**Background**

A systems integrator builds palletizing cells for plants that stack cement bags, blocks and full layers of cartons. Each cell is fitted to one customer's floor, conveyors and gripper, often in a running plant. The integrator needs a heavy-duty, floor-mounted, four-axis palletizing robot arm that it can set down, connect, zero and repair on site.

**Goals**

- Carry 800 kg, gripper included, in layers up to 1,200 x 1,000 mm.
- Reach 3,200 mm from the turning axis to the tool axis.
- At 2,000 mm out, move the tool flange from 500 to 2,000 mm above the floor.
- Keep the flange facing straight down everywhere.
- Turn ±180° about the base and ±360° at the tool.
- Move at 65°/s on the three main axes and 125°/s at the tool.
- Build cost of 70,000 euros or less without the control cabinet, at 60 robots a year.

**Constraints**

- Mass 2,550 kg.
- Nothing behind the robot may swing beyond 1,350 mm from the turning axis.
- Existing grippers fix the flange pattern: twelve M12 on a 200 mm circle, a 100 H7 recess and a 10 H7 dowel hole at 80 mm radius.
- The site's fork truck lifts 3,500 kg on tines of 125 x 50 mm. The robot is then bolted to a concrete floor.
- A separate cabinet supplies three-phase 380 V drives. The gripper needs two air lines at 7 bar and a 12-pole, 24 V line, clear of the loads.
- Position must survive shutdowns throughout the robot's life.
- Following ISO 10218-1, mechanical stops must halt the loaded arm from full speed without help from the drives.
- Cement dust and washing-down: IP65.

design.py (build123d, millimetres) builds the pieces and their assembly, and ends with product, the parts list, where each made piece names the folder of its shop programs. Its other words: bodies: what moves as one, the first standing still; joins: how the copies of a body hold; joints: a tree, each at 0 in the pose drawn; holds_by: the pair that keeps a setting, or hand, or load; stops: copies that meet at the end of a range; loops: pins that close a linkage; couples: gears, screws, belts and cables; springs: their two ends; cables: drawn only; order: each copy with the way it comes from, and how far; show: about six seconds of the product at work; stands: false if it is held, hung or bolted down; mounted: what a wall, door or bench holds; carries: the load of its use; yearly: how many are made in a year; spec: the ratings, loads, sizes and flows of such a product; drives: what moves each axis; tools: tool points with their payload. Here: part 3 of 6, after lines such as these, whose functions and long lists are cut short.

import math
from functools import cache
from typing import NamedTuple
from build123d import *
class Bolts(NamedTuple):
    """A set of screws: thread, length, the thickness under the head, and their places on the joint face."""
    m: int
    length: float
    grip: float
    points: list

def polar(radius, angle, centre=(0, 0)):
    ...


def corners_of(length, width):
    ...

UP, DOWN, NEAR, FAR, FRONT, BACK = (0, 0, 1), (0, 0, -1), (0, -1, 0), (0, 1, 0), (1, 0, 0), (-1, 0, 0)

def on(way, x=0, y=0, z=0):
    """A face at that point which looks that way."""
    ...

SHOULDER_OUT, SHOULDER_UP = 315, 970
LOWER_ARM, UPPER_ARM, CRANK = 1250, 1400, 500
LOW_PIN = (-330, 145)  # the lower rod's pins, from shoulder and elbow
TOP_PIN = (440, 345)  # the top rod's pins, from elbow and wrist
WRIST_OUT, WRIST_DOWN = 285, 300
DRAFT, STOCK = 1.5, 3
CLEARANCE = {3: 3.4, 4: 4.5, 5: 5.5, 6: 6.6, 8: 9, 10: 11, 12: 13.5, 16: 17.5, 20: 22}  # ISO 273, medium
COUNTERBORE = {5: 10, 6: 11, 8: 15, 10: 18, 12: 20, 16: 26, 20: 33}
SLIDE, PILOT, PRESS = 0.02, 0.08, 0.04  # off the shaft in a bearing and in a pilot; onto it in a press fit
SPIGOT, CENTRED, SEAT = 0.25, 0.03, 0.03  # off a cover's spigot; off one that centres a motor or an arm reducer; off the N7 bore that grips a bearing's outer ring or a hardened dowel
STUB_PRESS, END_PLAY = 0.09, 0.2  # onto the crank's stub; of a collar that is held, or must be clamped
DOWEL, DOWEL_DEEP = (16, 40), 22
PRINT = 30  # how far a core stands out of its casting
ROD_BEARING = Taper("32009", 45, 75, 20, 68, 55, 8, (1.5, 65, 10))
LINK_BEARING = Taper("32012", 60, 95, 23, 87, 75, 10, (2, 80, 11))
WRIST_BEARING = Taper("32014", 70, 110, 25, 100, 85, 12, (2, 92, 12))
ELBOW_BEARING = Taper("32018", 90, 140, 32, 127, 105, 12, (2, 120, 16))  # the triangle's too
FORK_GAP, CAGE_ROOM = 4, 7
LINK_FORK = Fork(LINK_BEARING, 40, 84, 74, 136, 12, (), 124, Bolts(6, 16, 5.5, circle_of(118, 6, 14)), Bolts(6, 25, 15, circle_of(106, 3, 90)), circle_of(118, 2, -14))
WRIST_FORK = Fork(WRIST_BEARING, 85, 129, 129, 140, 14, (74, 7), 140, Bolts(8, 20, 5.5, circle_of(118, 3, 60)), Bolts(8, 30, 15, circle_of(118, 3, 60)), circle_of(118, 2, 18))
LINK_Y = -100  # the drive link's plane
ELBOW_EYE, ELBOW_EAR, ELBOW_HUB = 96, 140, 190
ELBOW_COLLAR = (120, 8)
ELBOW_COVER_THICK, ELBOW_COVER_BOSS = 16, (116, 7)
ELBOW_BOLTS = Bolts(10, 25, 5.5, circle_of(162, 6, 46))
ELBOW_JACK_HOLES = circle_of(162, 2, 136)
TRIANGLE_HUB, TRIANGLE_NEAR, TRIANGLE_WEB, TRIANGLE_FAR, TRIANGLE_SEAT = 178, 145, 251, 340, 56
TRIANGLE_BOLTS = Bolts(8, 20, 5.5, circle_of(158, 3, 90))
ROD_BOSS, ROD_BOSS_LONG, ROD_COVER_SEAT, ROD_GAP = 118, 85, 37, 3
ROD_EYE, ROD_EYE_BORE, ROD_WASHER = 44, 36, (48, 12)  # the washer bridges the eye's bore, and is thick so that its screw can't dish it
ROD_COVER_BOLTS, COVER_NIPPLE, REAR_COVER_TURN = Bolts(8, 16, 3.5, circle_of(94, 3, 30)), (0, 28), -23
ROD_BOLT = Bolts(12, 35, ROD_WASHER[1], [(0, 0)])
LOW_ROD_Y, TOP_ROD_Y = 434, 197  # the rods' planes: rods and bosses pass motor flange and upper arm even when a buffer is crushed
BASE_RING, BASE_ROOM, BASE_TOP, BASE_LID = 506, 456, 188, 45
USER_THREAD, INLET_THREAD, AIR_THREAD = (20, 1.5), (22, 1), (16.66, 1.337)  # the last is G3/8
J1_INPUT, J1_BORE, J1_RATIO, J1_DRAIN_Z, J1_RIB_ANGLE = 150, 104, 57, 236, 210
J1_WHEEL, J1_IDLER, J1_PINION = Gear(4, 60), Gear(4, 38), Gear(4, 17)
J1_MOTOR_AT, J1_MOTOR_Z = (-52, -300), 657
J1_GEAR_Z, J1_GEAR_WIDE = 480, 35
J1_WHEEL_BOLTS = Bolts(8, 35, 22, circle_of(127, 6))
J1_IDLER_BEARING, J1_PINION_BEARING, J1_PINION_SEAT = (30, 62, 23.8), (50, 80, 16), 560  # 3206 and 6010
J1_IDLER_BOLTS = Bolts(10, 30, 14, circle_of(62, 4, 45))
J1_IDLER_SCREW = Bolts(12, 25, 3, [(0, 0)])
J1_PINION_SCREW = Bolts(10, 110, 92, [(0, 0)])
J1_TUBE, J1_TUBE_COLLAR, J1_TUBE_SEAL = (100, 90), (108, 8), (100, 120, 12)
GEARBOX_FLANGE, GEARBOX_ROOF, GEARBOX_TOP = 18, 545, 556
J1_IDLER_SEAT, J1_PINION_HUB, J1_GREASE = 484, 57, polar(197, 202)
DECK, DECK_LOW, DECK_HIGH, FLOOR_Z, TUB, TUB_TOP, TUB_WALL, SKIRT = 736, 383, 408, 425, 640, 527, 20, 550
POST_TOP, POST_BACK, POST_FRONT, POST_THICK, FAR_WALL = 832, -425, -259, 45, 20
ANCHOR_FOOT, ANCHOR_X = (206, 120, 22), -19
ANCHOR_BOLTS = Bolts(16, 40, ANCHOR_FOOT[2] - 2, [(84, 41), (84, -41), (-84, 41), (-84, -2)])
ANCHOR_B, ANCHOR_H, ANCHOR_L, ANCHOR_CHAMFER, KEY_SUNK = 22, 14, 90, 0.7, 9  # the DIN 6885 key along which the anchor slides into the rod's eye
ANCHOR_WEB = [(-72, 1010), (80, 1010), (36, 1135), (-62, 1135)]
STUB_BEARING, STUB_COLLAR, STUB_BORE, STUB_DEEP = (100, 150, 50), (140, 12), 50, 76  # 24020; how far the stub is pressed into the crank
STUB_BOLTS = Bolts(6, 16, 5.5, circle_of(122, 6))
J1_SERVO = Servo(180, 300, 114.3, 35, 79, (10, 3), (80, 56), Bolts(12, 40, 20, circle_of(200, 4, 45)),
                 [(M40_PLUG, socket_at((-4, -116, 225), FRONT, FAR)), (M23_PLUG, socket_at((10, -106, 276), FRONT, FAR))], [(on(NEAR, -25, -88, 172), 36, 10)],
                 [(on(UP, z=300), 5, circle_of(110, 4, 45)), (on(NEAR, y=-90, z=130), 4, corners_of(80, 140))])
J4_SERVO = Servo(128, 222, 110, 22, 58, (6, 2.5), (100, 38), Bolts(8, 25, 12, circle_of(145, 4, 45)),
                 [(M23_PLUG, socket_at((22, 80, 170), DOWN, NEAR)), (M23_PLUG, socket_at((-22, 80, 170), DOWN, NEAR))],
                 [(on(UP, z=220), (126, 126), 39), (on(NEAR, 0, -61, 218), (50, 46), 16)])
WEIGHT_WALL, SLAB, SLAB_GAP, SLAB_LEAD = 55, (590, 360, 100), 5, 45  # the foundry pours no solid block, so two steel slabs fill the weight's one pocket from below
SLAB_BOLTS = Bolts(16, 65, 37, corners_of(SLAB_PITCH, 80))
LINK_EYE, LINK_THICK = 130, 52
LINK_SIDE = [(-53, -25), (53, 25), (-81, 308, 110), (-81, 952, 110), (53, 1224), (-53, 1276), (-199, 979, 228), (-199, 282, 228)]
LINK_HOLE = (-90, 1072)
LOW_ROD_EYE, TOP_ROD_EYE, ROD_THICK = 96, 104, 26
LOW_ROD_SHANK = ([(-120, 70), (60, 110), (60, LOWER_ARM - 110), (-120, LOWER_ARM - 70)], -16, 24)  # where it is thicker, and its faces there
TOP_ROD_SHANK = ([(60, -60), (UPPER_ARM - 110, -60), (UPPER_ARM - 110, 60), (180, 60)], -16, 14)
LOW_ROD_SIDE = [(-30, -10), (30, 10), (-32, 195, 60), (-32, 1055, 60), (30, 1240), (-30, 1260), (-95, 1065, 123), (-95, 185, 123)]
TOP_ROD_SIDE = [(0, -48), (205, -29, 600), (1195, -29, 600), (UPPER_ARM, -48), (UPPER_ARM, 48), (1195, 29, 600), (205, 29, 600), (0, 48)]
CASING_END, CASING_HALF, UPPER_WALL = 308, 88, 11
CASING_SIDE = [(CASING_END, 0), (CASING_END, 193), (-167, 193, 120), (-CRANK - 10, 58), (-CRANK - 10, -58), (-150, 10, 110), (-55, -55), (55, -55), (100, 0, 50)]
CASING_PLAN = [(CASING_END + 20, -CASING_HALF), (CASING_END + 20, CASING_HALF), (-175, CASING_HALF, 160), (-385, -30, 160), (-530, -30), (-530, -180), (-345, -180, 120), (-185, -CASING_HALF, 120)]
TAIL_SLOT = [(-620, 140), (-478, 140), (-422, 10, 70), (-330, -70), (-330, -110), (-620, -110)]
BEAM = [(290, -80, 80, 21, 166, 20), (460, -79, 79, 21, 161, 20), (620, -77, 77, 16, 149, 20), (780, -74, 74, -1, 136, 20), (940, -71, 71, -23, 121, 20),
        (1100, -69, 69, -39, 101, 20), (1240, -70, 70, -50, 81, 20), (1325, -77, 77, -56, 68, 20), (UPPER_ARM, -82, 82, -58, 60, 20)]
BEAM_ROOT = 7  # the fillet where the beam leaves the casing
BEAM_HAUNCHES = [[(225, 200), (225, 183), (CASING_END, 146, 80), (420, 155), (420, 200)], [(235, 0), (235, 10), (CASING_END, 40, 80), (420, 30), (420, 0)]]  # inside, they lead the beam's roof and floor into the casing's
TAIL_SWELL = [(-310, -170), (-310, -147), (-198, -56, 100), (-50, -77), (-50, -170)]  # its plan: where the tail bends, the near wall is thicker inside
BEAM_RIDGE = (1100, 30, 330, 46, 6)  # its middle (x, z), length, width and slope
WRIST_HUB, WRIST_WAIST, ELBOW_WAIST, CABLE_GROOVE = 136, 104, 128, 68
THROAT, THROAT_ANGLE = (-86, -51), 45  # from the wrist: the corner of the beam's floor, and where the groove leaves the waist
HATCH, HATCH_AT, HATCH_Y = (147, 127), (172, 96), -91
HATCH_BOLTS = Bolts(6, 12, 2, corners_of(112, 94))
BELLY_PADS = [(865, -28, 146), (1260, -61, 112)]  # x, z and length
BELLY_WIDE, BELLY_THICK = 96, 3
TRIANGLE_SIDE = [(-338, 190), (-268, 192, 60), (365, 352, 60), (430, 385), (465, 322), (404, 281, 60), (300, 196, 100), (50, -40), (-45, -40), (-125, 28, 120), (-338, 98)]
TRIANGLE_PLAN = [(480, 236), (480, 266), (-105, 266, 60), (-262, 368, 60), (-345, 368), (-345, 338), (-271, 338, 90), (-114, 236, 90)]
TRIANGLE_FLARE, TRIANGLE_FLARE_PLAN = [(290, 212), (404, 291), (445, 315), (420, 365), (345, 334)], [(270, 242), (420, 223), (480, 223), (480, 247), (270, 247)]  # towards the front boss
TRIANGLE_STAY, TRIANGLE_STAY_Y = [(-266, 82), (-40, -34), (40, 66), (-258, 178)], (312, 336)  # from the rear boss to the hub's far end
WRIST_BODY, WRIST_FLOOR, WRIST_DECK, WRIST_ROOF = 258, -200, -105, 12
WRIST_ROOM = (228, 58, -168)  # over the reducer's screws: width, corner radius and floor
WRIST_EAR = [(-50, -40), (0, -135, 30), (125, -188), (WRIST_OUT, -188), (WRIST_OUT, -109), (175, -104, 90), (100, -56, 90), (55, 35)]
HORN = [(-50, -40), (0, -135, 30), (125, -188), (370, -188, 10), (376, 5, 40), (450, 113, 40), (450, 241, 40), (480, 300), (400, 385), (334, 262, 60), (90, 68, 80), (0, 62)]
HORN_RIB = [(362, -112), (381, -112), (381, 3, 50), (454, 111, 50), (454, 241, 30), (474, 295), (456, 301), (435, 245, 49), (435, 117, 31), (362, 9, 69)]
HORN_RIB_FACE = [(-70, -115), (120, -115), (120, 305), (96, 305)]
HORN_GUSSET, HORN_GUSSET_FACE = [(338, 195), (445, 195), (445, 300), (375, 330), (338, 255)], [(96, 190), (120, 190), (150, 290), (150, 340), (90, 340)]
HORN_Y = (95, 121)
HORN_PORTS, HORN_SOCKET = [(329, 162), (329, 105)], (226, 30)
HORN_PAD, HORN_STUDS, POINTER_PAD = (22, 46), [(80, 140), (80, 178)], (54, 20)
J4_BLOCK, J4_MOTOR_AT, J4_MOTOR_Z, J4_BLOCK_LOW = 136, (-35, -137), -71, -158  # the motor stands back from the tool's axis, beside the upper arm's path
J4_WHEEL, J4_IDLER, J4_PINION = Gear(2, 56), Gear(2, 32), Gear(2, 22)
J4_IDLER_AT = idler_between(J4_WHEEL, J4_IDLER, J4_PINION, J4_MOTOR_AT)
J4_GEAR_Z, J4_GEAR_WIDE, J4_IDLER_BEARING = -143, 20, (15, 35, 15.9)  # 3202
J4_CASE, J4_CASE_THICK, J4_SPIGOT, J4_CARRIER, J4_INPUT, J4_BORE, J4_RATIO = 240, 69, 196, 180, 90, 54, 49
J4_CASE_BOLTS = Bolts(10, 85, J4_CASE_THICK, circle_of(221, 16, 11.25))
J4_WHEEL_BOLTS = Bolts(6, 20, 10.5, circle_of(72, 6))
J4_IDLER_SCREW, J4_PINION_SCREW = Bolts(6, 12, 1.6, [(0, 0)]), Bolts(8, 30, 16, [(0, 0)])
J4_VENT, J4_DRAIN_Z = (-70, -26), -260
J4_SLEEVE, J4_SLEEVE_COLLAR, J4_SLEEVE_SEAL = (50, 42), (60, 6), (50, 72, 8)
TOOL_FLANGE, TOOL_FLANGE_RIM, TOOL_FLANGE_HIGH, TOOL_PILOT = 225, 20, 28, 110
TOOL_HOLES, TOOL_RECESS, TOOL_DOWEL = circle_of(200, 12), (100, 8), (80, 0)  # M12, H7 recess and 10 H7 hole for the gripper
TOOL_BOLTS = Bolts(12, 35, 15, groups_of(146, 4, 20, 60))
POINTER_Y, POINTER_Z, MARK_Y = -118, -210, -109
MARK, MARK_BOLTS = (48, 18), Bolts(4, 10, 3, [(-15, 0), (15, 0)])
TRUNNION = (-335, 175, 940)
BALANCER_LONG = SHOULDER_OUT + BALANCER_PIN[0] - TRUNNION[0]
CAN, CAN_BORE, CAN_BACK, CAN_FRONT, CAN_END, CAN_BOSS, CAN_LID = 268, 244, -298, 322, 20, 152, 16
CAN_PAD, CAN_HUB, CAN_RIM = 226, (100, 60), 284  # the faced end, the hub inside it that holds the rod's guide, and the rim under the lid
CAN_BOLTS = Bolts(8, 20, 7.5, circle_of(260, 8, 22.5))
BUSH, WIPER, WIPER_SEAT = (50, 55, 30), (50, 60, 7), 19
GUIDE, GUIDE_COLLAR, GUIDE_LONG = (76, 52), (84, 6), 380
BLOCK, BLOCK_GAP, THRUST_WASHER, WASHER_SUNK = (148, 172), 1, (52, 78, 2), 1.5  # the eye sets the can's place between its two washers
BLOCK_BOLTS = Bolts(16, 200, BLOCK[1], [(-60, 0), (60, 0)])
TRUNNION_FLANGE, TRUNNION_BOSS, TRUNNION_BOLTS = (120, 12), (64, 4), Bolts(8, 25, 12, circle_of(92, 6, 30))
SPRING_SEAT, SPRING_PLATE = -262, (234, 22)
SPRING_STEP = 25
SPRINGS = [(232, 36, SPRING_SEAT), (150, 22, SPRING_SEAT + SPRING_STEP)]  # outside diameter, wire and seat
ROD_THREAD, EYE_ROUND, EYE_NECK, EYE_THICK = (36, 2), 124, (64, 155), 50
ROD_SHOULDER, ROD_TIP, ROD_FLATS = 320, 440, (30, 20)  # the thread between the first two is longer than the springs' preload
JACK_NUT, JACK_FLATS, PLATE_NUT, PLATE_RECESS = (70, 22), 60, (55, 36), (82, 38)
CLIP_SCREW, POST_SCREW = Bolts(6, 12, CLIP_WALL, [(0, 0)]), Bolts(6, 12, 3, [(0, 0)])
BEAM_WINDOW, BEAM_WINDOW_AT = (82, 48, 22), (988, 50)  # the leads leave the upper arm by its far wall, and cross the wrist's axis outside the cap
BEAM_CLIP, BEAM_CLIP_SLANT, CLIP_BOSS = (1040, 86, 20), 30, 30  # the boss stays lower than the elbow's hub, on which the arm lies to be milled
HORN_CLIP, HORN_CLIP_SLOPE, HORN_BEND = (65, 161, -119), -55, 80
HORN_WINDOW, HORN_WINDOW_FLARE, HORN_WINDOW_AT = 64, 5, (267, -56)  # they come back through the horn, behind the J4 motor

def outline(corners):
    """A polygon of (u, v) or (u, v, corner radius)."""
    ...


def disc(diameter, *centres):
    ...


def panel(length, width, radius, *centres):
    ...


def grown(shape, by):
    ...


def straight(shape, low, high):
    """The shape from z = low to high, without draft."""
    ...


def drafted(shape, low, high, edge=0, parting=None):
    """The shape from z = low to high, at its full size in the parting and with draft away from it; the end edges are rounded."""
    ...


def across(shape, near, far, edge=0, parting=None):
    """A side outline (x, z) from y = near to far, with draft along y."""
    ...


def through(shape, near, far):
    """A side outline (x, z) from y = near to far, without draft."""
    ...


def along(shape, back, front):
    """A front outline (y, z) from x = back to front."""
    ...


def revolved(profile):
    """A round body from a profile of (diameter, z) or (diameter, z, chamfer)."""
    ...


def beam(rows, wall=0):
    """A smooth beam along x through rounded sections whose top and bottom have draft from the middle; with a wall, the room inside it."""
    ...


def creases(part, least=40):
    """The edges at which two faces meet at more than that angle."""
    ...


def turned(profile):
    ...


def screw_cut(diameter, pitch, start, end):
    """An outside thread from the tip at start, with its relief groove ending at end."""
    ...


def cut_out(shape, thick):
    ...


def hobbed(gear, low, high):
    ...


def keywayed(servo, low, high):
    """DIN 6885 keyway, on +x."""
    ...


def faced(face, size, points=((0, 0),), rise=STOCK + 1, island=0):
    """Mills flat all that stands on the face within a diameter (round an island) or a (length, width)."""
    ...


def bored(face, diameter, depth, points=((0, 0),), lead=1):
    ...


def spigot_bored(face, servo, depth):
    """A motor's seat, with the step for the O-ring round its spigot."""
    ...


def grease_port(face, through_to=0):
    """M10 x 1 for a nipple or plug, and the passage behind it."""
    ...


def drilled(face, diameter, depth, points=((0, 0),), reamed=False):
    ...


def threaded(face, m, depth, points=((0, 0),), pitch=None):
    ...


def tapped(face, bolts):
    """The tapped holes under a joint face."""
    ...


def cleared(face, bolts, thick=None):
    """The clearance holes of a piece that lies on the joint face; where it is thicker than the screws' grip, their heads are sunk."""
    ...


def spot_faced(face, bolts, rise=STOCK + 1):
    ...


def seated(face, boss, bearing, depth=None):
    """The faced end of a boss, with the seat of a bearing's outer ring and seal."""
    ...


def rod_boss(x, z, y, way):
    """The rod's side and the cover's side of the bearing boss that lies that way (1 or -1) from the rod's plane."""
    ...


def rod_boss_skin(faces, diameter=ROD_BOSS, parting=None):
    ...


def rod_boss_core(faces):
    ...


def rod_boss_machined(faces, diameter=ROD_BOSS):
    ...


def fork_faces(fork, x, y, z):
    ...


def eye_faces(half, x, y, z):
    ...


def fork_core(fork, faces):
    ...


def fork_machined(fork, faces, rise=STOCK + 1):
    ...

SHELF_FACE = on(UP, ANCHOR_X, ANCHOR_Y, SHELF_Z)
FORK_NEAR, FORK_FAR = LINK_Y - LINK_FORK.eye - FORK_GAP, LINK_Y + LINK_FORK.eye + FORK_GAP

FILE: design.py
def make_counterweight_slab():
    """Lies as it is cut, with its seat at x = 0 and its height along y. A hoist ring in its foot lowers it into the upturned casting."""
    long, high, thick = SLAB
    half, seat = [(STOCK, high / 2 - SLAB_LEAD), (STOCK - SLAB_LEAD, high / 2), (SLAB_LEAD - long, high / 2), (-long, high / 2 - SLAB_LEAD)], on(FRONT, z=thick / 2)
    with BuildPart() as slab:
        cut_out(outline([*half, *[(u, -v) for u, v in reversed(half)]]), thick)
        faced(seat, (high + 10, thick + 20))
        tapped(seat, SLAB_BOLTS._replace(points=[(v, 0) for u, v in SLAB_BOLTS.points if u > 0]))
        threaded(on(NEAR, -long / 2, -high / 2, thick / 2), 16, 30)
    return slab.part


LINK_EYES = [eye_faces(LINK_FORK.eye, 0, 0, z) for z in (0, LOWER_ARM)]


@cache
def drive_link_skin():
    with BuildPart() as skin:
        add(across(outline(LINK_SIDE), -LINK_THICK / 2, LINK_THICK / 2, 6))
        add(across(disc(LINK_EYE, (0, 0), (0, LOWER_ARM)), -LINK_FORK.eye - STOCK, LINK_FORK.eye + STOCK, 2))
    return skin.part


@cache
def drive_link_cores():
    return through(disc(LINK_BEARING.shoulder, (0, 0), (0, LOWER_ARM)), -LINK_FORK.eye - PRINT, LINK_FORK.eye + PRINT)


def make_drive_link():
    with BuildPart() as link:
        add(drive_link_skin())
        add(drive_link_cores(), mode=Mode.SUBTRACT)
        for faces in LINK_EYES:
            for face in faces:
                seated(face, LINK_EYE, LINK_BEARING)
        bored(on(NEAR, y=-LINK_THICK / 2), 26, 6, [LINK_HOLE], lead=0)
        drilled(on(NEAR, y=-LINK_THICK / 2), 14, LINK_THICK + 1, [LINK_HOLE])  # for a lifting shackle
    return link.part


def rod_skin(side, eye, end, shank):
    region, near, far = shank
    with BuildPart() as skin:
        add(across(outline(side), -ROD_THICK / 2, ROD_THICK / 2, 6))
        add(across(grown(outline(side), 0.5) & outline(region), near, far, 4, parting=0))
        add(across(disc(eye, (0, 0), end), -ROD_EYE / 2 - STOCK, ROD_EYE / 2 + STOCK, 2))
    return skin.part


def rod_cores(end):
    return through(disc(ROD_EYE_BORE - 2 * STOCK, (0, 0), end), -ROD_EYE / 2 - PRINT, ROD_EYE / 2 + PRINT)


def rod(side, eye, end, shank):
    with BuildPart() as bar:
        add(rod_skin(side, eye, end, shank))
        add(rod_cores(end), mode=Mode.SUBTRACT)
        for x, z in ((0, 0), end):
            near, far = eye_faces(ROD_EYE / 2, x, 0, z)
            faced(near, eye + 6)
            faced(far, eye + 6)
            bored(near, ROD_EYE_BORE, ROD_EYE + 0.5, lead=0.5)
            bored(far, ROD_EYE_BORE, 1, lead=0.5)
    return bar.part

LOW_ROD, TOP_ROD = (LOW_ROD_SIDE, LOW_ROD_EYE, (0, LOWER_ARM), LOW_ROD_SHANK), (TOP_ROD_SIDE, TOP_ROD_EYE, (UPPER_ARM, 0), TOP_ROD_SHANK)


def make_lower_rod():
    return rod(*LOW_ROD)


def make_top_rod():
    return rod(*TOP_ROD)


ELBOW_FACES, WRIST_EYES = eye_faces(ELBOW_EYE, 0, 0, 0), eye_faces(WRIST_FORK.eye, UPPER_ARM, 0, 0)
TAIL_FORK = fork_faces(LINK_FORK, -CRANK, LINK_Y, 0)
BEAM_CLIP_FACE = Pos(BEAM_CLIP) * Rot(0, BEAM_RIDGE[4], 0) * Rot(0, 0, BEAM_CLIP_SLANT) * on(FAR)
ELBOW_GREASE = Rot(0, -20, 0) * on(BACK, -ELBOW_WAIST / 2)
HATCH_FACE = on(NEAR, HATCH_AT[0], HATCH_Y, HATCH_AT[1])
BELLY_FACES = [on(DOWN, x, 0, z) for x, z, _ in BELLY_PADS]
BELLY_BOLTS = [Bolts(6, 12, BELLY_THICK, corners_of(length - 22, BELLY_WIDE - 20)) for *_, length in BELLY_PADS]


def casing(wall=0):
    side, plan = (grown(outline(corners), -wall) if wall else outline(corners) for corners in (CASING_SIDE, CASING_PLAN))
    with BuildPart() as body:
        add(across(side, -200, 100, parting=0))
        add(straight(plan, -100, 220), mode=Mode.INTERSECT)
        if not wall:
            fillet(creases(body.part).filter_by(lambda e: -CRANK < e.center().X < CASING_END - 10 and (e.center().Z > 40 or abs(e.center().X) > 100)), 12)
    return body.part


def ridge(way):
    """The lens-shaped swelling on each side of the beam."""
    x, z, length, width, slope = BEAM_RIDGE
    with BuildPart() as lens:
        with BuildSketch():
            with BuildLine():
                ThreePointArc((-length / 2 - 70, 0), (0, width * 0.7), (length / 2 + 70, 0))
                Line((-length / 2 - 70, 0), (length / 2 + 70, 0))
            make_face()
        revolve(axis=Axis.X, revolution_arc=150)
    return Pos(x, way * (BEAM[5][2] - width * 0.7 + 9), z) * Rot(0, slope, 0) * Rot(-75 + (0 if way > 0 else 180), 0, 0) * lens.part


def beam_clip_boss():
    """On the far ridge; its slanted top aims the leads past the wrist's cap."""
    x, y, z = BEAM_CLIP
    with BuildPart() as boss:
        add(across(disc(CLIP_BOSS, (x, z)), BEAM[5][2] - 4, y + CLIP_BOSS, parting=BEAM[5][2] - 4))
        split(bisect_by=Plane(BEAM_CLIP_FACE), keep=Keep.BOTTOM)
    return boss.part


@cache
def upper_arm_skin():
    with BuildPart() as skin:
        add(casing())
        add(across(disc(LINK_FORK.flange + 2, (-CRANK, 0)), TAIL_FORK[0].position.Y - STOCK, TAIL_FORK[1].position.Y + STOCK, 2))
        add(through(outline(TAIL_SLOT), FORK_NEAR, FORK_FAR), mode=Mode.SUBTRACT)
        add(across(disc(ELBOW_HUB + 2), -ELBOW_EYE - STOCK, ELBOW_EYE + STOCK, 2))
        add(across(panel(HATCH[0] + 3, HATCH[1] + 3, 26, HATCH_AT), HATCH_Y - STOCK, -CASING_HALF + 6, parting=-CASING_HALF + 6))
        add(across(panel(50, 14, 4, (0, 112)), -CASING_HALF - 6, -CASING_HALF + 4, 1.5, parting=-CASING_HALF + 4))  # gauge pad
        add(straight(disc(30, (255, -40)), -9, 8))  # fixture bosses
        add(straight(disc(34, (-297, -45)), -28, -6))
        add(beam(BEAM))
        fillet(skin.edges(Select.NEW).filter_by(lambda e: abs(e.center().X - CASING_END) < BEAM_ROOT), BEAM_ROOT)
        add(across(panel(28, 16, 3, (403, 23)), -14, 14, 2))
        add([ridge(-1), ridge(1)])
        add(beam_clip_boss())
        add(across(disc(WRIST_HUB + 2, (UPPER_ARM, 0)), -WRIST_FORK.eye - STOCK, WRIST_FORK.eye + STOCK, 2))
        for k, (x, z, length) in enumerate(BELLY_PADS):
            add(across(outline([(x - length / 2, z - STOCK), (x + length / 2, z - STOCK), (x + length / 2 + 2, z + 22), (x - length / 2 - (2 if k else 52), z + (30 if k else 40))]), -BELLY_WIDE / 2 - 2, BELLY_WIDE / 2 + 2))
    return skin.part


def spool(hub, waist, x):
    """What the core leaves standing round a pivot: a boss on each side, and between them a waist. At the elbow the leads pass it side by side."""
    half = CABLE_GROOVE / 2
    return on(FAR, x) * revolved([(0, -120), (hub, -120), (hub, -half), (waist, -half, 3), (waist, half, 3), (hub, half), (hub, 120), (0, 120)])


def wrist_throat():
    """The core's way out of the beam and round the waist, which it leaves along a tangent; the beam drains by it."""
    (x, z), leaves = THROAT, polar(WRIST_WAIST / 2, THROAT_ANGLE)
    return outline([(x, -100), (100, -100), (100, 100), polar(70, THROAT_ANGLE + 90, leaves), leaves, (0, 0), (x - 30, 0), (x - 30, z), (x, z, 3)])


@cache
def upper_arm_cores():
    with BuildPart() as cores:
        add(casing(UPPER_WALL + 1))
        add(through(grown(outline(TAIL_SLOT), UPPER_WALL + 2), -220, 120), mode=Mode.SUBTRACT)
        add(beam([(BEAM[0][0] - 20, *BEAM[0][1:]), *BEAM[1:]], UPPER_WALL - 1))
        for side in (-CASING_HALF, CASING_HALF):
            add([across(outline(haunch), *sorted((0, side)), parting=side) for haunch in BEAM_HAUNCHES], mode=Mode.SUBTRACT)
        add(straight(outline(TAIL_SWELL), -100, 220), mode=Mode.SUBTRACT)
        add(through(outline([(-128, 45), (-128, -125), (128, -125), (128, 45)]), 1 - CABLE_GROOVE / 2, CABLE_GROOVE / 2 - 1))
        add(Pos(UPPER_ARM, 0, 0) * through(wrist_throat(), 1 - CABLE_GROOVE / 2, CABLE_GROOVE / 2 - 1))
        add([spool(ELBOW_HUB - 12, ELBOW_WAIST, 0), spool(WRIST_HUB + 6, WRIST_WAIST, UPPER_ARM)], mode=Mode.SUBTRACT)
        add(through(panel(HATCH[0] - 48, HATCH[1] - 50, 22, HATCH_AT), HATCH_Y - PRINT, -40))
        add(through(panel(*BEAM_WINDOW, BEAM_WINDOW_AT), 40, BEAM[4][2] + PRINT))
        for x, z, length in BELLY_PADS:
            add(straight(panel(length - 44, BELLY_WIDE - 38, 14, (x, 0)), z - PRINT, z + 60))
        add(through(disc(ELBOW_BEARING.land), -ELBOW_EYE - PRINT, ELBOW_EYE + PRINT))
        add(through(disc(WRIST_BEARING.land, (UPPER_ARM, 0)), -WRIST_FORK.eye - PRINT, WRIST_FORK.eye + PRINT))
        for faces, bearing in ((ELBOW_FACES, ELBOW_BEARING), (WRIST_EYES, WRIST_BEARING)):
            add([face * straight(disc(bearing.outer - 2 * STOCK), STOCK - bearing.seat, PRINT - 1) for face in faces])
        add(fork_core(LINK_FORK, TAIL_FORK))
    return cores.part


def make_upper_arm():
    with BuildPart() as arm:
        add(upper_arm_skin())
        add(upper_arm_cores(), mode=Mode.SUBTRACT)
        for faces, hub, bearing in ((ELBOW_FACES, ELBOW_HUB, ELBOW_BEARING), (WRIST_EYES, WRIST_HUB, WRIST_BEARING)):
            for face in faces:
                seated(face, hub, bearing)
                bored(face * Pos(0, 0, -bearing.seat), bearing.shoulder, CAGE_ROOM, lead=0)
        grease_port(ELBOW_GREASE)
        tapped(BEAM_CLIP_FACE, CLIP_SCREW)
        fork_machined(LINK_FORK, TAIL_FORK)
        faced(HATCH_FACE, (HATCH[0] + 6, HATCH[1] + 6))
        tapped(HATCH_FACE, HATCH_BOLTS)
        for face, bolts, (*_, length) in zip(BELLY_FACES, BELLY_BOLTS, BELLY_PADS):
            faced(face, (length + 12, BELLY_WIDE + 14))
            tapped(face, bolts)
    return arm.part


TRIANGLE_FACES = on(NEAR, y=TRIANGLE_NEAR), on(FAR, y=TRIANGLE_FAR)
REAR_BOSS, FRONT_BOSS = [face * Rot(0, 0, REAR_COVER_TURN) for face in rod_boss(*LOW_PIN, LOW_ROD_Y, -1)], rod_boss(*TOP_PIN, TOP_ROD_Y, 1)


@cache
def triangle_skin():
    with BuildPart() as flared:
        add(across(outline(TRIANGLE_FLARE), 210, TRIANGLE_WEB, parting=TRIANGLE_WEB))
        add(straight(outline(TRIANGLE_FLARE_PLAN), 100, 420), mode=Mode.INTERSECT)
    with BuildPart() as skin:
        add(across(outline(TRIANGLE_SIDE), 190, 380, parting=TRIANGLE_WEB))
        add(straight(outline(TRIANGLE_PLAN), -100, 420), mode=Mode.INTERSECT)
        fillet(creases(skin.part).filter_by(lambda e: e.center().Z > 150 and -330 < e.center().X < 420 and e.bounding_box().size.X > 1), 9)
        add(across(disc(TRIANGLE_HUB + 2), TRIANGLE_NEAR - STOCK, TRIANGLE_FAR + STOCK, 2, parting=TRIANGLE_WEB))
        add([across(outline(TRIANGLE_STAY), *TRIANGLE_STAY_Y, 5), flared.part])
        add([rod_boss_skin(REAR_BOSS), rod_boss_skin(FRONT_BOSS, parting=TRIANGLE_WEB)])
        add(across(Pos(248, 213) * Rot(0, 0, 35) * panel(34, 34, 4), 228, 242, 1.5, parting=242))  # gauge pad
    return skin.part


@cache
def triangle_cores():
    with BuildPart() as cores:
        add(through(disc(ELBOW_BEARING.shoulder), TRIANGLE_NEAR - PRINT, TRIANGLE_FAR + PRINT))
        add([rod_boss_core(REAR_BOSS), rod_boss_core(FRONT_BOSS)])
    return cores.part


def make_triangle():
    with BuildPart() as triangle:
        add(triangle_skin())
        add(triangle_cores(), mode=Mode.SUBTRACT)
        seated(TRIANGLE_FACES[0], TRIANGLE_HUB, ELBOW_BEARING)
        seated(TRIANGLE_FACES[1], TRIANGLE_HUB, ELBOW_BEARING, TRIANGLE_SEAT)
        tapped(TRIANGLE_FACES[1], TRIANGLE_BOLTS)
        rod_boss_machined(REAR_BOSS)
        rod_boss_machined(FRONT_BOSS)
    return triangle.part


ANCHOR = SHELF_FACE.position
ANCHOR_BOSS = rod_boss(SHOULDER_OUT + LOW_PIN[0] - ANCHOR.X, SHOULDER_UP + LOW_PIN[1] - ANCHOR.Z, LOW_ROD_Y - ANCHOR.Y, 1)


@cache
def rod_anchor_skin():
    with BuildPart() as skin:
        add(drafted(panel(*ANCHOR_FOOT[:2], 14), -STOCK, ANCHOR_FOOT[2], 0, -STOCK))
        add(across(outline([(x - ANCHOR.X, z - ANCHOR.Z) for x, z in ANCHOR_WEB]), -18, 18, 4))
        add(rod_boss_skin(ANCHOR_BOSS))
    return skin.part


@cache
def rod_anchor_cores():
    return rod_boss_core(ANCHOR_BOSS)


def make_rod_anchor():
    with BuildPart() as anchor:
        add(rod_anchor_skin())
        add(rod_anchor_cores(), mode=Mode.SUBTRACT)
        faced(on(DOWN), (ANCHOR_FOOT[0] + 8, ANCHOR_FOOT[1] + 8))
        spot_faced(Location(), ANCHOR_BOLTS)
        cleared(Location(), ANCHOR_BOLTS)
        faced(on(DOWN, z=ANCHOR_H - KEY_SUNK + 0.5), (ANCHOR_B + 0.05, ANCHOR_FOOT[1] + 30), rise=ANCHOR_H - KEY_SUNK + STOCK + 1.5)
        rod_boss_machined(ANCHOR_BOSS)
    return anchor.part


J4 = Pos(WRIST_OUT, 0, 0)
WRIST_EARS, HORN_BOSS = fork_faces(WRIST_FORK, 0, 0, 0), rod_boss(*TOP_PIN, TOP_ROD_Y, -1)
J4_FACE, J4_MOTOR_FACE, J4_SEAL_FACE = J4 * on(DOWN, z=WRIST_FLOOR), J4 * on(UP, *J4_MOTOR_AT, J4_MOTOR_Z), J4 * on(UP, z=WRIST_DECK + 3)
J4_IDLER_FACE = J4 * on(DOWN, *J4_IDLER_AT, WRIST_DECK - WRIST_ROOF)
J4_GREASE = J4 * on(NEAR, J4_MOTOR_AT[0], J4_MOTOR_AT[1] - J4_BLOCK / 2 + 1, -98)
J4_PLUG = J4 * on(UP, *J4_VENT, WRIST_DECK - 1)
HORN_IN = WRIST_FORK.eye + FORK_GAP
AIR_FACE, USER_FACE = on(NEAR, y=HORN_IN - 6), on(FAR, y=WRIST_FORK.far - 9)
HORN_CLIP_FACE = on(FAR, *HORN_CLIP) * Rot(0, 0, -HORN_CLIP_SLOPE)


@cache
def wrist_housing_skin():
    out = WRIST_FORK.far
    with BuildPart() as rib:
        add(through(outline(HORN_RIB), -80, 110))
        add(along(outline(HORN_RIB_FACE), 300, 500), mode=Mode.INTERSECT)
    with BuildPart() as gusset:
        add(through(outline(HORN_GUSSET), 50, 160))
        add(along(outline(HORN_GUSSET_FACE), 300, 500), mode=Mode.INTERSECT)
    with BuildPart() as skin:
        add(J4 * drafted(panel(WRIST_BODY + 2, WRIST_BODY + 2, 72), WRIST_FLOOR + 12, WRIST_DECK, 6, WRIST_FLOOR + 12))
        add(J4 * drafted(disc(WRIST_BODY - 2), WRIST_FLOOR - STOCK, WRIST_FLOOR + 14, 0, WRIST_FLOOR + 14))
        add(across(outline([(x, z + (z < -180), *r) for x, z, *r in WRIST_EAR]), 4 - out, -HORN_IN - 1, 5))
        add(across(outline([(x, z + (z < -180), *r) for x, z, *r in HORN]), *HORN_Y, 5))
        for way in (-1, 1):
            add(across(disc(WRIST_FORK.flange + 3), *sorted((way * HORN_IN, way * (out + STOCK))), 2))
        add([rib.part, gusset.part, rod_boss_skin(HORN_BOSS, ROD_BOSS + 10)])
        add(through(disc(26, *HORN_PORTS), HORN_IN - 8, HORN_Y[0] + 4))
        add(through(panel(*HORN_PAD, 3, (TOP_PIN[0] + ROD_BOSS / 2 + 2, TOP_PIN[1])), HORN_Y[0] + 5, HORN_Y[1] + 35))
        add(along(disc(16, *HORN_STUDS), 445, 460))
        add(J4 * drafted(panel(*POINTER_PAD, 4, (0, 5 - WRIST_BODY / 2)), WRIST_FLOOR - STOCK, WRIST_FLOOR + 14, 0, WRIST_FLOOR + 14))
        with Locations(J4 * Pos(J4_MOTOR_AT)):
            add(drafted(panel(J4_BLOCK, J4_BLOCK, 12), J4_BLOCK_LOW, J4_MOTOR_Z + STOCK, 4, J4_MOTOR_Z - 10))
            add(drafted(disc(72), J4_BLOCK_LOW - 18, J4_BLOCK_LOW + 4, 8, J4_BLOCK_LOW + 4))
        add(J4 * drafted(disc(J4_SLEEVE_SEAL[1] + 20), WRIST_DECK - 4, WRIST_DECK + 3 + STOCK, 0, WRIST_DECK - 4))
        add(across(disc(CLIP_BOSS, HORN_CLIP[::2]), HORN_Y[1] - 4, HORN_CLIP[1] + STOCK, parting=HORN_Y[1] - 4))
    return skin.part


@cache
def wrist_housing_cores():
    roof, (near, far), flare = WRIST_DECK - WRIST_ROOF - 2, HORN_Y, HORN_WINDOW_FLARE
    mouth = HORN_WINDOW + 2 * flare
    with BuildPart() as cores:
        with Locations(J4):
            add(revolved([(0, WRIST_FLOOR - PRINT), (J4_SPIGOT - 2 * STOCK, WRIST_FLOOR - PRINT), (J4_SPIGOT - 2 * STOCK, WRIST_FLOOR + 14), (J4_SPIGOT + 4, WRIST_FLOOR + 19), (J4_SPIGOT + 4, roof, 4),
                          (J4_BORE + 2, roof), (J4_BORE + 2, WRIST_DECK + PRINT), (0, WRIST_DECK + PRINT)]))
            add(straight(panel(WRIST_ROOM[0], *WRIST_ROOM[:2]), WRIST_ROOM[2], roof - 1))
            add(straight(disc(J4_IDLER.tip + 10, J4_IDLER_AT), -167, roof - 0.5))
            add(straight(disc(J4_PINION.tip + 6, J4_MOTOR_AT), -163, J4_MOTOR_Z + PRINT))
            add(straight(disc(72, J4_MOTOR_AT), -146, J4_MOTOR_Z - 9))
        add([fork_core(WRIST_FORK, WRIST_EARS), rod_boss_core(HORN_BOSS)])
        add(on(FAR, HORN_WINDOW_AT[0], 0, HORN_WINDOW_AT[1]) * revolved([(0, near - 1), (mouth, near - 1), (HORN_WINDOW, near - 1 + flare), (HORN_WINDOW, far + 1 - flare), (mouth, far + 1), (0, far + 1)]))
    return cores.part


def make_wrist_housing():
    with BuildPart() as wrist:
        add(wrist_housing_skin())
        add(wrist_housing_cores(), mode=Mode.SUBTRACT)
        faced(J4_FACE, WRIST_BODY + 20)
        bored(J4_FACE, J4_SPIGOT, 18)
        tapped(J4_FACE, J4_CASE_BOLTS)
        faced(J4_IDLER_FACE, 22, rise=3)
        drilled(J4_IDLER_FACE, J4_IDLER_BEARING[0], 20, reamed=True)
        faced(J4_MOTOR_FACE, (J4_BLOCK + 6, J4_BLOCK + 6))
        spigot_bored(J4_MOTOR_FACE, J4_SERVO, 6)
        tapped(J4_MOTOR_FACE, J4_SERVO.bolts)
        faced(J4_SEAL_FACE, J4_SLEEVE_SEAL[1] + 24)
        bored(J4_SEAL_FACE, J4_SLEEVE_SEAL[1], J4_SLEEVE_SEAL[2])
        fork_machined(WRIST_FORK, WRIST_EARS)
        rod_boss_machined(HORN_BOSS, ROD_BOSS + 10)
        faced(HORN_CLIP_FACE, CLIP_BOSS + 4)
        tapped(HORN_CLIP_FACE, CLIP_SCREW)
        faced(J4_GREASE, 22, rise=3)
        grease_port(J4_GREASE, 36)
        faced(J4_PLUG, 24, rise=2)
        grease_port(J4_PLUG)
        faced(AIR_FACE, 30, HORN_PORTS, 3)
        faced(USER_FACE, 32, [(x, -z) for x, z in (*HORN_PORTS, HORN_SOCKET)], 2)
        threaded(AIR_FACE, AIR_THREAD[0], 42, HORN_PORTS, AIR_THREAD[1])
        threaded(USER_FACE, USER_THREAD[0], 34, [(HORN_SOCKET[0], -HORN_SOCKET[1])], USER_THREAD[1])
    return wrist.part


LID_FACE, GUIDE_FACE = on(BACK, CAN_BACK), on(FRONT, CAN_FRONT + 2)
BOSS_FACES, BUSH_FACES = eye_faces(CAN_BOSS, 0, 0, 0), eye_faces(CAN_BOSS - WASHER_SUNK, 0, 0, 0)


@cache
def balancer_can_skin():
    with BuildPart() as skin:
        add(on(FRONT) * revolved([(0, CAN_BACK - STOCK), (CAN_RIM, CAN_BACK - STOCK), (CAN_RIM, CAN_BACK + 24), (CAN, CAN_BACK + 40), (CAN, CAN_FRONT), (CAN_PAD + 2, CAN_FRONT), (CAN_PAD, CAN_FRONT + 2 + STOCK), (0, CAN_FRONT + 2 + STOCK)]))
        fillet(skin.edges().filter_by(GeomType.CIRCLE).filter_by(lambda e: e.radius > CAN / 2 - 1).sort_by(Axis.X)[-1], 14)
        add(across(disc(96), -CAN_BOSS - STOCK, CAN_BOSS + STOCK, 2))
        add(across(outline([(-48, CAN / 2 - 6), (64, CAN / 2 - 6), (8, CAN / 2 + 84, 24)]), -10, 10, 2))
    return skin.part


@cache
def balancer_can_cores():
    with BuildPart() as cores:
        add(on(FRONT) * revolved([(0, CAN_BACK - 2 * PRINT), (CAN_BORE - 14, CAN_BACK - 2 * PRINT), (CAN_BORE - 14, CAN_BACK + 12), (CAN_BORE, CAN_BACK + 30), (CAN_BORE, CAN_FRONT - CAN_END, 4),
                                  (CAN_HUB[0] + 3, CAN_FRONT - CAN_END), (CAN_HUB[0], CAN_FRONT - CAN_HUB[1]), (GUIDE[0] - 2 * STOCK, CAN_FRONT - CAN_HUB[1]), (GUIDE[0] - 2 * STOCK, CAN_FRONT + 2 * PRINT),
                                  (0, CAN_FRONT + 2 * PRINT)]))
    return cores.part


def make_balancer_can():
    with BuildPart() as can:
        add(balancer_can_skin())
        add(balancer_can_cores(), mode=Mode.SUBTRACT)
        faced(LID_FACE, CAN_RIM + 6)
        bored(LID_FACE, CAN_BORE - 8, 24)
        tapped(LID_FACE, CAN_BOLTS)
        faced(GUIDE_FACE, CAN_PAD + 6)
        bored(GUIDE_FACE, GUIDE_COLLAR[0] + SPIGOT, GUIDE_COLLAR[1], lead=0.5)
        bored(GUIDE_FACE * Pos(0, 0, -GUIDE_COLLAR[1]), GUIDE[0], CAN_HUB[1] + 3 - GUIDE_COLLAR[1], lead=0)
        for boss, face in zip(BOSS_FACES, BUSH_FACES):
            faced(boss, 100)
            bored(boss, THRUST_WASHER[1] + 0.1, WASHER_SUNK, lead=0)
            bored(face, BUSH[1], BUSH[2] + 1)
        drilled(on(NEAR, y=-10), 26, 21, [(8, CAN / 2 + 34)])  # lifting eye
    return can.part


# ======== Pivots: z runs along the pin


def journal_end(bearing, nut):
    """The journal's tip, just past a lock nut that bears at that z."""
    return nut + bearing.nut[2] + 2


def pin_crown(fork):
    return fork.near + fork.thick + (fork.boss[1] if fork.boss else 0)


def fork_pin(fork):
    """Flanged pin of an eye in a fork."""
    b, head = fork.bearing, -fork.near - fork.thick
    cone, tip = fork.eye - b.seal - 2, journal_end(b, fork.far + 1)
    crown, outlet = -pin_crown(fork), b.seat - fork.eye + 4
    boss = [(fork.boss[0], crown, 2), (fork.boss[0], head)] if fork.boss else []
    with BuildPart() as pin:
        turned([(0, crown), *boss, (fork.flange, head, 1), (fork.flange, -fork.near, 0.5), (b.land - PILOT, -fork.near), (b.land - PILOT, -cone, 1.5), (b.bore - SLIDE, -cone), (b.bore - SLIDE, tip, 1.5), (0, tip)])
        screw_cut(b.bore - SLIDE, b.nut[0], tip, fork.far - 8)
        cleared(on(DOWN, z=-fork.near), fork.bolts, fork.thick)
        threaded(on(DOWN, z=head), 6, fork.thick + 2, fork.jack_holes)
        grease_port(on(DOWN, z=crown))
        drilled(on(DOWN, z=crown), 9, outlet - crown + 2)
        drilled(on(FRONT, b.bore / 2, 0, outlet), 4, b.bore / 2)
    return pin.part


def fork_sleeve(fork):
    b = fork.bearing
    cone = fork.eye - b.seal - 2
    with BuildPart() as sleeve:
        turned([(b.bore + SLIDE, cone, 0.5), (b.land - PILOT, cone, 1.5), (b.land - PILOT, fork.far + 1, 0.5), (b.bore + SLIDE, fork.far + 1, 0.5)])
    return sleeve.part


def fork_cap(fork):
    """Covers the lock nut."""
    _, nut, high = fork.bearing.nut
    thick = fork.cap_bolts.grip + fork.cap_bolts.m + 0.5
    with BuildPart() as cap:
        turned([(0, high + 5), (nut + 4, high + 5), (nut + 4, 0, 0.5), (fork.cap, 0, 0.5), (fork.cap, thick, 2), (0, thick)])
        cleared(Location(), fork.cap_bolts, thick)
    return cap.part


def make_link_pin():
    return fork_pin(LINK_FORK)


def make_link_sleeve():
    return fork_sleeve(LINK_FORK)


def make_link_cap():
    return fork_cap(LINK_FORK)


def make_wrist_pin():
    return fork_pin(WRIST_FORK)


def make_wrist_sleeve():
    return fork_sleeve(WRIST_FORK)


def make_wrist_cap():
    return fork_cap(WRIST_FORK)


ELBOW_CONE, TRIANGLE_CONE = ELBOW_EYE - ELBOW_BEARING.seal - 2, TRIANGLE_NEAR + ELBOW_BEARING.seal + 2
TRIANGLE_NUT = TRIANGLE_FAR - TRIANGLE_SEAT + ELBOW_BEARING.width


def make_elbow_shaft():
    """Carries the upper arm and the triangle on one journal without a step; its one nut preloads all four bearings."""
    b, head, tip = ELBOW_BEARING, -ELBOW_EAR - ELBOW_COLLAR[1], journal_end(ELBOW_BEARING, TRIANGLE_NUT)
    with BuildPart() as shaft:
        turned([(0, head), (ELBOW_COLLAR[0] - PILOT, head, 1), (ELBOW_COLLAR[0] - PILOT, -ELBOW_EAR, 0.5), (b.land - PILOT, -ELBOW_EAR), (b.land - PILOT, -ELBOW_CONE, 1.5), (b.bore - SLIDE, -ELBOW_CONE),
                (b.bore - SLIDE, tip, 1.5), (0, tip)])
        screw_cut(b.bore - SLIDE, b.nut[0], tip, TRIANGLE_NUT - 4)
        threaded(on(DOWN, z=head), 16, 28)  # for a puller
    return shaft.part


def make_elbow_sleeve():
    b = ELBOW_BEARING
    with BuildPart() as sleeve:
        turned([(b.bore + SLIDE, ELBOW_CONE, 0.5), (b.land - PILOT, ELBOW_CONE, 1.5), (b.land - PILOT, TRIANGLE_CONE, 1.5), (b.bore + SLIDE, TRIANGLE_CONE, 0.5)])
    return sleeve.part


def make_elbow_cover():
    """Stands just off the lower arm, so that its screws clamp the shaft's collar."""
    boss, top, (collar, deep) = ELBOW_COVER_BOSS[0], ELBOW_COVER_THICK + ELBOW_COVER_BOSS[1], ELBOW_COLLAR
    with BuildPart() as cover:
        turned([(0, deep - END_PLAY), (collar, deep - END_PLAY), (collar, 0, 0.5), (ELBOW_HUB, 0, 0.5), (ELBOW_HUB, ELBOW_COVER_THICK, 1), (boss, ELBOW_COVER_THICK), (boss, top, 2), (0, top)])
        cleared(Location(), ELBOW_BOLTS, ELBOW_COVER_THICK)
        threaded(Pos(0, 0, ELBOW_COVER_THICK), 8, ELBOW_COVER_THICK + 3, ELBOW_JACK_HOLES)
    return cover.part


def cover_port(bolts):
    """Grease goes in here, through both bearings and out under the seal's lip."""
    return Pos(*COVER_NIPPLE, bolts.grip + bolts.m + 0.5)


def bearing_cover(diameter, bearing, bolts):
    spigot, thick = bearing.outer - SPIGOT / 2, cover_port(bolts).position.Z
    with BuildPart() as cover:
        turned([(0, -3), (spigot, -3, 0.5), (spigot, 0), (diameter, 0, 0.5), (diameter, thick, 1), (0, thick)])
        cleared(Location(), bolts, thick)
        grease_port(cover_port(bolts), thick + 4)
    return cover.part


def make_triangle_cover():
    return bearing_cover(TRIANGLE_HUB, ELBOW_BEARING, TRIANGLE_BOLTS)


def make_rod_cover():
    return bearing_cover(ROD_BOSS, ROD_BEARING, ROD_COVER_BOLTS)


ROD_NUT = ROD_BOSS_LONG - ROD_COVER_SEAT + ROD_BEARING.width


def make_rod_pin():
    """z = 0 is the boss's face, and the rod's eye is clamped on the end that stands out of it."""
    b, end = ROD_BEARING, ROD_GAP + ROD_EYE - 0.5
    tip = -journal_end(b, ROD_NUT)
    with BuildPart() as pin:
        turned([(0, tip), (b.bore - SLIDE, tip, 1.2), (b.bore - SLIDE, -b.seal - 2), (b.land - PILOT, -b.seal - 2, 1), (b.land - PILOT, ROD_GAP, 0.5), (ROD_EYE_BORE - SLIDE, ROD_GAP), (ROD_EYE_BORE - SLIDE, end, 1), (0, end)])
        screw_cut(b.bore - SLIDE, b.nut[0], tip, 6 - ROD_NUT)
        tapped(Pos(0, 0, end), ROD_BOLT)
    return pin.part


def make_rod_washer():
    outer, thick = ROD_WASHER
    with BuildPart() as washer:
        turned([(CLEARANCE[ROD_BOLT.m], 0), (outer, 0, 0.3), (outer, thick, 1), (CLEARANCE[ROD_BOLT.m], thick)])
    return washer.part


def make_crank_stub():
    """Pressed and screwed into the crank, whose face is z = 0. It slides in the bearing in the lower arm's foot, which takes the drive link's pull off the J3 reducer."""
    bore, (collar, wide) = STUB_BEARING[0], STUB_COLLAR
    tip = wide + STUB_BEARING[2] + 6
    with BuildPart() as stub:
        turned([(STUB_BORE, -STUB_DEEP, 0.5), (bore + STUB_PRESS, -STUB_DEEP, 1.5), (bore + STUB_PRESS, 0), (collar, 0, 0.5), (collar, wide, 0.5), (bore - SLIDE, wide), (bore - SLIDE, tip, 1.5), (STUB_BORE, tip, 0.5)])
        cleared(Location(), STUB_BOLTS, wide)
    return stub.part

# ======== Gears in front of the hollow reducers, and the tubes through them


def wheel(gear, wide, bore, hub, pilot, bolts):
    """A centre gear, screwed onto the reducer's input."""
    with BuildPart() as body:
        turned([(bore, pilot, 0.5), (hub, pilot), (hub, 0, 0.5), (gear.tip, 0, 0.5), (gear.tip, wide, 0.5), (bore, wide, 0.5)])
        cleared(Pos(0, 0, pilot), bolts, wide - pilot)
        hobbed(gear, 0, wide)
    return body.part


def idler(gear, wide, bearing, seat):
    """Pressed onto its bearing, up to a lip."""
    _, outer, width = bearing
    lip = outer - round(outer / 9)
    with BuildPart() as body:
        turned([(outer - SLIDE, 0, 0.5), (gear.tip, 0, 0.5), (gear.tip, wide, 0.5), (lip, wide, 0.3), (lip, seat + width), (outer - SLIDE, seat + width)])
        hobbed(gear, 0, wide)
    return body.part


def pinion(gear, servo, low, wide, steps, screw):
    """Keyed on the motor's shaft and drawn against its end by one screw; z = 0 is the motor's face."""
    top, floor, hole = -7, -servo.reach, CLEARANCE[screw.m]
    head = floor - screw.grip
    recess = [(COUNTERBORE[screw.m], head), (COUNTERBORE[screw.m], low)] if head > low else []
    with BuildPart() as body:
        turned([(hole, head), *recess, (gear.tip, low, 0.5), (gear.tip, low + wide, 0.5), *steps, (steps[-1][0], top, 1), (servo.shaft + SLIDE, top, 0.5), (servo.shaft + SLIDE, floor), (hole, floor)])
        hobbed(gear, low, low + wide)
        keywayed(servo, -servo.key_end - 2, top)
    return body.part


J1_PILOT_DEEP, J4_PILOT_DEEP = 4, 3


def make_j1_wheel():
    return wheel(J1_WHEEL, J1_GEAR_WIDE, J1_BORE, J1_INPUT, J1_PILOT_DEEP, J1_WHEEL_BOLTS)


def make_j1_idler():
    return idler(J1_IDLER, J1_GEAR_WIDE, J1_IDLER_BEARING, J1_IDLER_SEAT - J1_GEAR_Z)


def make_j1_pinion():
    low, seat = J1_GEAR_Z - 2 - J1_MOTOR_Z, J1_PINION_SEAT - J1_MOTOR_Z
    steps = [(J1_PINION_HUB, low + J1_GEAR_WIDE + 4), (J1_PINION_HUB, seat, 0.3), (J1_PINION_BEARING[0] + SLIDE, seat)]
    return pinion(J1_PINION, J1_SERVO, low, J1_GEAR_WIDE + 4, steps, J1_PINION_SCREW)


def make_j1_idler_shaft():
    bore, seat, flange = J1_IDLER_BEARING[0], J1_IDLER_SEAT - FLOOR_Z, J1_IDLER_BOLTS.grip
    tip = seat + J1_IDLER_BEARING[2] - 0.3
    with BuildPart() as shaft:
        turned([(0, -11), (bore - PILOT, -11, 1), (bore - PILOT, 0), (82, 0, 0.5), (82, flange, 0.5), (bore + 8, flange), (bore + 8, seat, 0.3), (bore - SLIDE, seat), (bore - SLIDE, tip, 1), (0, tip)])
        cleared(Location(), J1_IDLER_BOLTS)
        tapped(Pos(0, 0, tip), J1_IDLER_SCREW)
    return shaft.part


def make_j4_wheel():
    return wheel(J4_WHEEL, J4_GEAR_WIDE, J4_BORE, J4_INPUT, J4_PILOT_DEEP, J4_WHEEL_BOLTS)


def make_j4_idler():
    return idler(J4_IDLER, J4_GEAR_WIDE, J4_IDLER_BEARING, 2)


def make_j4_pinion():
    low = J4_GEAR_Z - 2 - J4_MOTOR_Z
    return pinion(J4_PINION, J4_SERVO, low, J4_GEAR_WIDE + 4, [(38, low + J4_GEAR_WIDE + 4)], J4_PINION_SCREW)


J4_IDLER_DROP = WRIST_DECK - WRIST_ROOF - J4_GEAR_Z - 2  # from the housing's roof to the bearing's underside


def make_j4_idler_pin():
    """Pressed into the housing's roof, which is z = 0."""
    bore, tip, seat = J4_IDLER_BEARING[0], J4_IDLER_DROP - 0.2, J4_IDLER_DROP - J4_IDLER_BEARING[2]
    with BuildPart() as pin:
        turned([(0, -17), (bore + PRESS, -17, 0.6), (bore + PRESS, 0), (bore + 5, 0, 0.3), (bore + 5, seat, 0.3), (bore - SLIDE, seat), (bore - SLIDE, tip, 0.5), (0, tip)])
        tapped(Pos(0, 0, tip), J4_IDLER_SCREW)
    return pin.part


def cable_tube(sizes, collar, length):
    (outer, bore), (wide, high) = sizes, collar
    with BuildPart() as body:
        turned([(bore, 0, 1.5), (wide - SPIGOT / 2, 0, 0.5), (wide - SPIGOT / 2, high, 0.3), (outer - PILOT, high), (outer - PILOT, length, 1.5), (bore, length, 1.5)])
    return body.part


J1_TUBE_Z, J4_SLEEVE_Z = BASE_TOP - 6 - J1_TUBE_COLLAR[1] - END_PLAY, -WRIST_DOWN + TOOL_FLANGE_HIGH + 5 - J4_SLEEVE_COLLAR[1] - END_PLAY


def make_j1_tube():
    return cable_tube(J1_TUBE, J1_TUBE_COLLAR, GEARBOX_TOP + 4 - J1_TUBE_Z)


def make_j4_sleeve():
    return cable_tube(J4_SLEEVE, J4_SLEEVE_COLLAR, WRIST_DECK + 6 - J4_SLEEVE_Z)


MARK_FACE = on(NEAR, 0, MARK_Y, TOOL_FLANGE_RIM / 2)


def make_tool_flange():
    """The gripper's face is z = 0: twelve M12 on a 200 circle, for screws that go 18 deep, a 100 H7 recess and a 10 H7 dowel hole."""
    (recess, deep), top = TOOL_RECESS, TOOL_FLANGE_HIGH
    with BuildPart() as flange:
        turned([(J4_SLEEVE[1], deep, 1), (recess, deep), (recess, 0, 1), (TOOL_FLANGE, 0, 1), (TOOL_FLANGE, TOOL_FLANGE_RIM, 1), (J4_CARRIER, TOOL_FLANGE_RIM), (J4_CARRIER, top, 0.5), (TOOL_PILOT - 2 * PILOT, top),
                (TOOL_PILOT - 2 * PILOT, top + 4, 0.5), (J4_SLEEVE_COLLAR[0], top + 4, 0.5), (J4_SLEEVE_COLLAR[0], J4_SLEEVE_Z + WRIST_DOWN), (J4_SLEEVE[1], J4_SLEEVE_Z + WRIST_DOWN)])
        cleared(on(DOWN, z=top), TOOL_BOLTS, top)
        threaded(on(DOWN), 12, TOOL_FLANGE_RIM + 4, TOOL_HOLES)
        drilled(on(DOWN), 10, 12, [TOOL_DOWEL], reamed=True)
        faced(MARK_FACE, (80, 42))
        tapped(MARK_FACE, MARK_BOLTS)
    return flange.part


# ======== Balancer


def make_trunnion():
    """z = 0 is the block's outer face."""
    (flange, thick), tip = TRUNNION_FLANGE, -POST_THICK - BLOCK_GAP - WASHER_SUNK - BUSH[2]
    with BuildPart() as pin:
        turned([(0, tip), (BUSH[0] - PILOT, tip, 1.5), (BUSH[0] - PILOT, 0), (flange, 0, 0.5), (flange, thick, 1), (TRUNNION_BOSS[0], thick), (TRUNNION_BOSS[0], thick + TRUNNION_BOSS[1], 1), (0, thick + TRUNNION_BOSS[1])])
        cleared(Location(), TRUNNION_BOLTS)
    return pin.part


BLOCK_AXIS = TRUNNION[2] - POST_TOP


def make_trunnion_block():
    """Lies as it is cut: the trunnion's axis is z, and the foot looks to -y."""
    foot, top, side = on(NEAR, 0, -BLOCK_AXIS, POST_THICK / 2), on(FAR, 0, BLOCK[1] - BLOCK_AXIS, POST_THICK / 2), Pos(0, 0, POST_THICK)
    with BuildPart() as block:
        cut_out(panel(BLOCK[0], BLOCK[1] + 4, 4, (0, BLOCK[1] / 2 - BLOCK_AXIS)), POST_THICK)
        faced(foot, (BLOCK[0] + 10, POST_THICK + 10))
        faced(top, (BLOCK[0] + 10, POST_THICK + 10))
        bored(side, BUSH[0], POST_THICK + 0.5)
        tapped(side, TRUNNION_BOLTS)
        drilled(top, CLEARANCE[BLOCK_BOLTS.m], BLOCK[1] + 1, BLOCK_BOLTS.points)
        drilled(foot, DOWEL[0] + 0.1, DOWEL_DEEP, reamed=True)
    return block.part


ROD_BACK, PLATE_BACK, EYE_BACK = SPRING_SEAT + 2 * SPRING_STEP, SPRING_SEAT - SPRING_PLATE[1], BALANCER_LONG - EYE_NECK[1]
PLATE_NUT_AT, KEEPER_AT = PLATE_BACK + PLATE_RECESS[1], ROD_TIP - ROD_FLATS[1] / 2
KEEPER_FACE = on(FAR, KEEPER_AT - BALANCER_LONG, EYE_NECK[0] / 2, EYE_THICK / 2)


def make_balancer_rod():
    """It is held by its flats while the spring plate's nut is tightened to 900 N m, so that this end feels little of the springs' changing pull."""
    (m, pitch), (flats, long) = ROD_THREAD, ROD_FLATS
    with BuildPart() as bar:
        turned([(0, PLATE_BACK), (m, PLATE_BACK, 1.5), (m, ROD_BACK), (BUSH[0] - PILOT, ROD_BACK, 1), (BUSH[0] - PILOT, ROD_SHOULDER, 2), (m, ROD_SHOULDER), (m, ROD_TIP, 1.5), (0, ROD_TIP)])
        screw_cut(m, pitch, PLATE_BACK, PLATE_NUT_AT + 4 * pitch)
        screw_cut(m, pitch, ROD_TIP, ROD_SHOULDER)
        for way in (FRONT, BACK):
            faced(on(way, way[0] * flats / 2, 0, ROD_TIP), (2 * m, 2 * long))
    return bar.part


def make_rod_guide():
    """Pressed into the can's end, whose face is z = 0. Its two bushes carry the rod, the plate and the springs."""
    (outer, bore), (collar, high), seat = GUIDE, GUIDE_COLLAR, BUSH[2] + 1
    with BuildPart() as guide:
        turned([(BUSH[1], -GUIDE_LONG, 0.5), (outer - 4, -GUIDE_LONG, 1), (outer - 4, -CAN_HUB[1]), (outer + PRESS, -CAN_HUB[1], 1), (outer + PRESS, -high), (collar, -high, 0.5), (collar, 0, 0.5),
                (WIPER[1], 0, 0.5), (WIPER[1], -WIPER_SEAT), (BUSH[1], -WIPER_SEAT, 0.5), (BUSH[1], -WIPER_SEAT - seat), (bore, -WIPER_SEAT - seat), (bore, seat - GUIDE_LONG), (BUSH[1], seat - GUIDE_LONG)])
    return guide.part


def make_spring_plate():
    """Each spring is centred on a spigot."""
    outer, (large, small), step, bore = SPRING_PLATE[0], [d - 2 * wire - 1 for d, wire, _ in SPRINGS], SPRINGS[1][2], ROD_THREAD[0] + 0.2
    with BuildPart() as plate:
        turned([(PLATE_RECESS[0], PLATE_BACK, 1), (outer, PLATE_BACK, 2), (outer, SPRING_SEAT, 1), (large, SPRING_SEAT), (large, step, 2), (small, step), (small, ROD_BACK, 2),
                (bore, ROD_BACK, 1), (bore, PLATE_NUT_AT, 0.5), (PLATE_RECESS[0], PLATE_NUT_AT)])
    return plate.part


def make_jack_nut():
    """Run back against the guide, it draws the springs up from their free length and holds them while the pin is out; run forward, it locks the eye."""
    outer, high = JACK_NUT
    with BuildPart() as nut:
        turned([(0, 0), (outer, 0, 1), (outer, high, 1), (0, high)])
        threaded(Pos(0, 0, high), ROD_THREAD[0], high + 4, pitch=ROD_THREAD[1])
        for way in (FRONT, BACK):
            faced(on(way, way[0] * JACK_FLATS / 2, 0, high - 6), (outer, 2 * high - 20), rise=(outer - JACK_FLATS) / 2 + 1)
    return nut.part
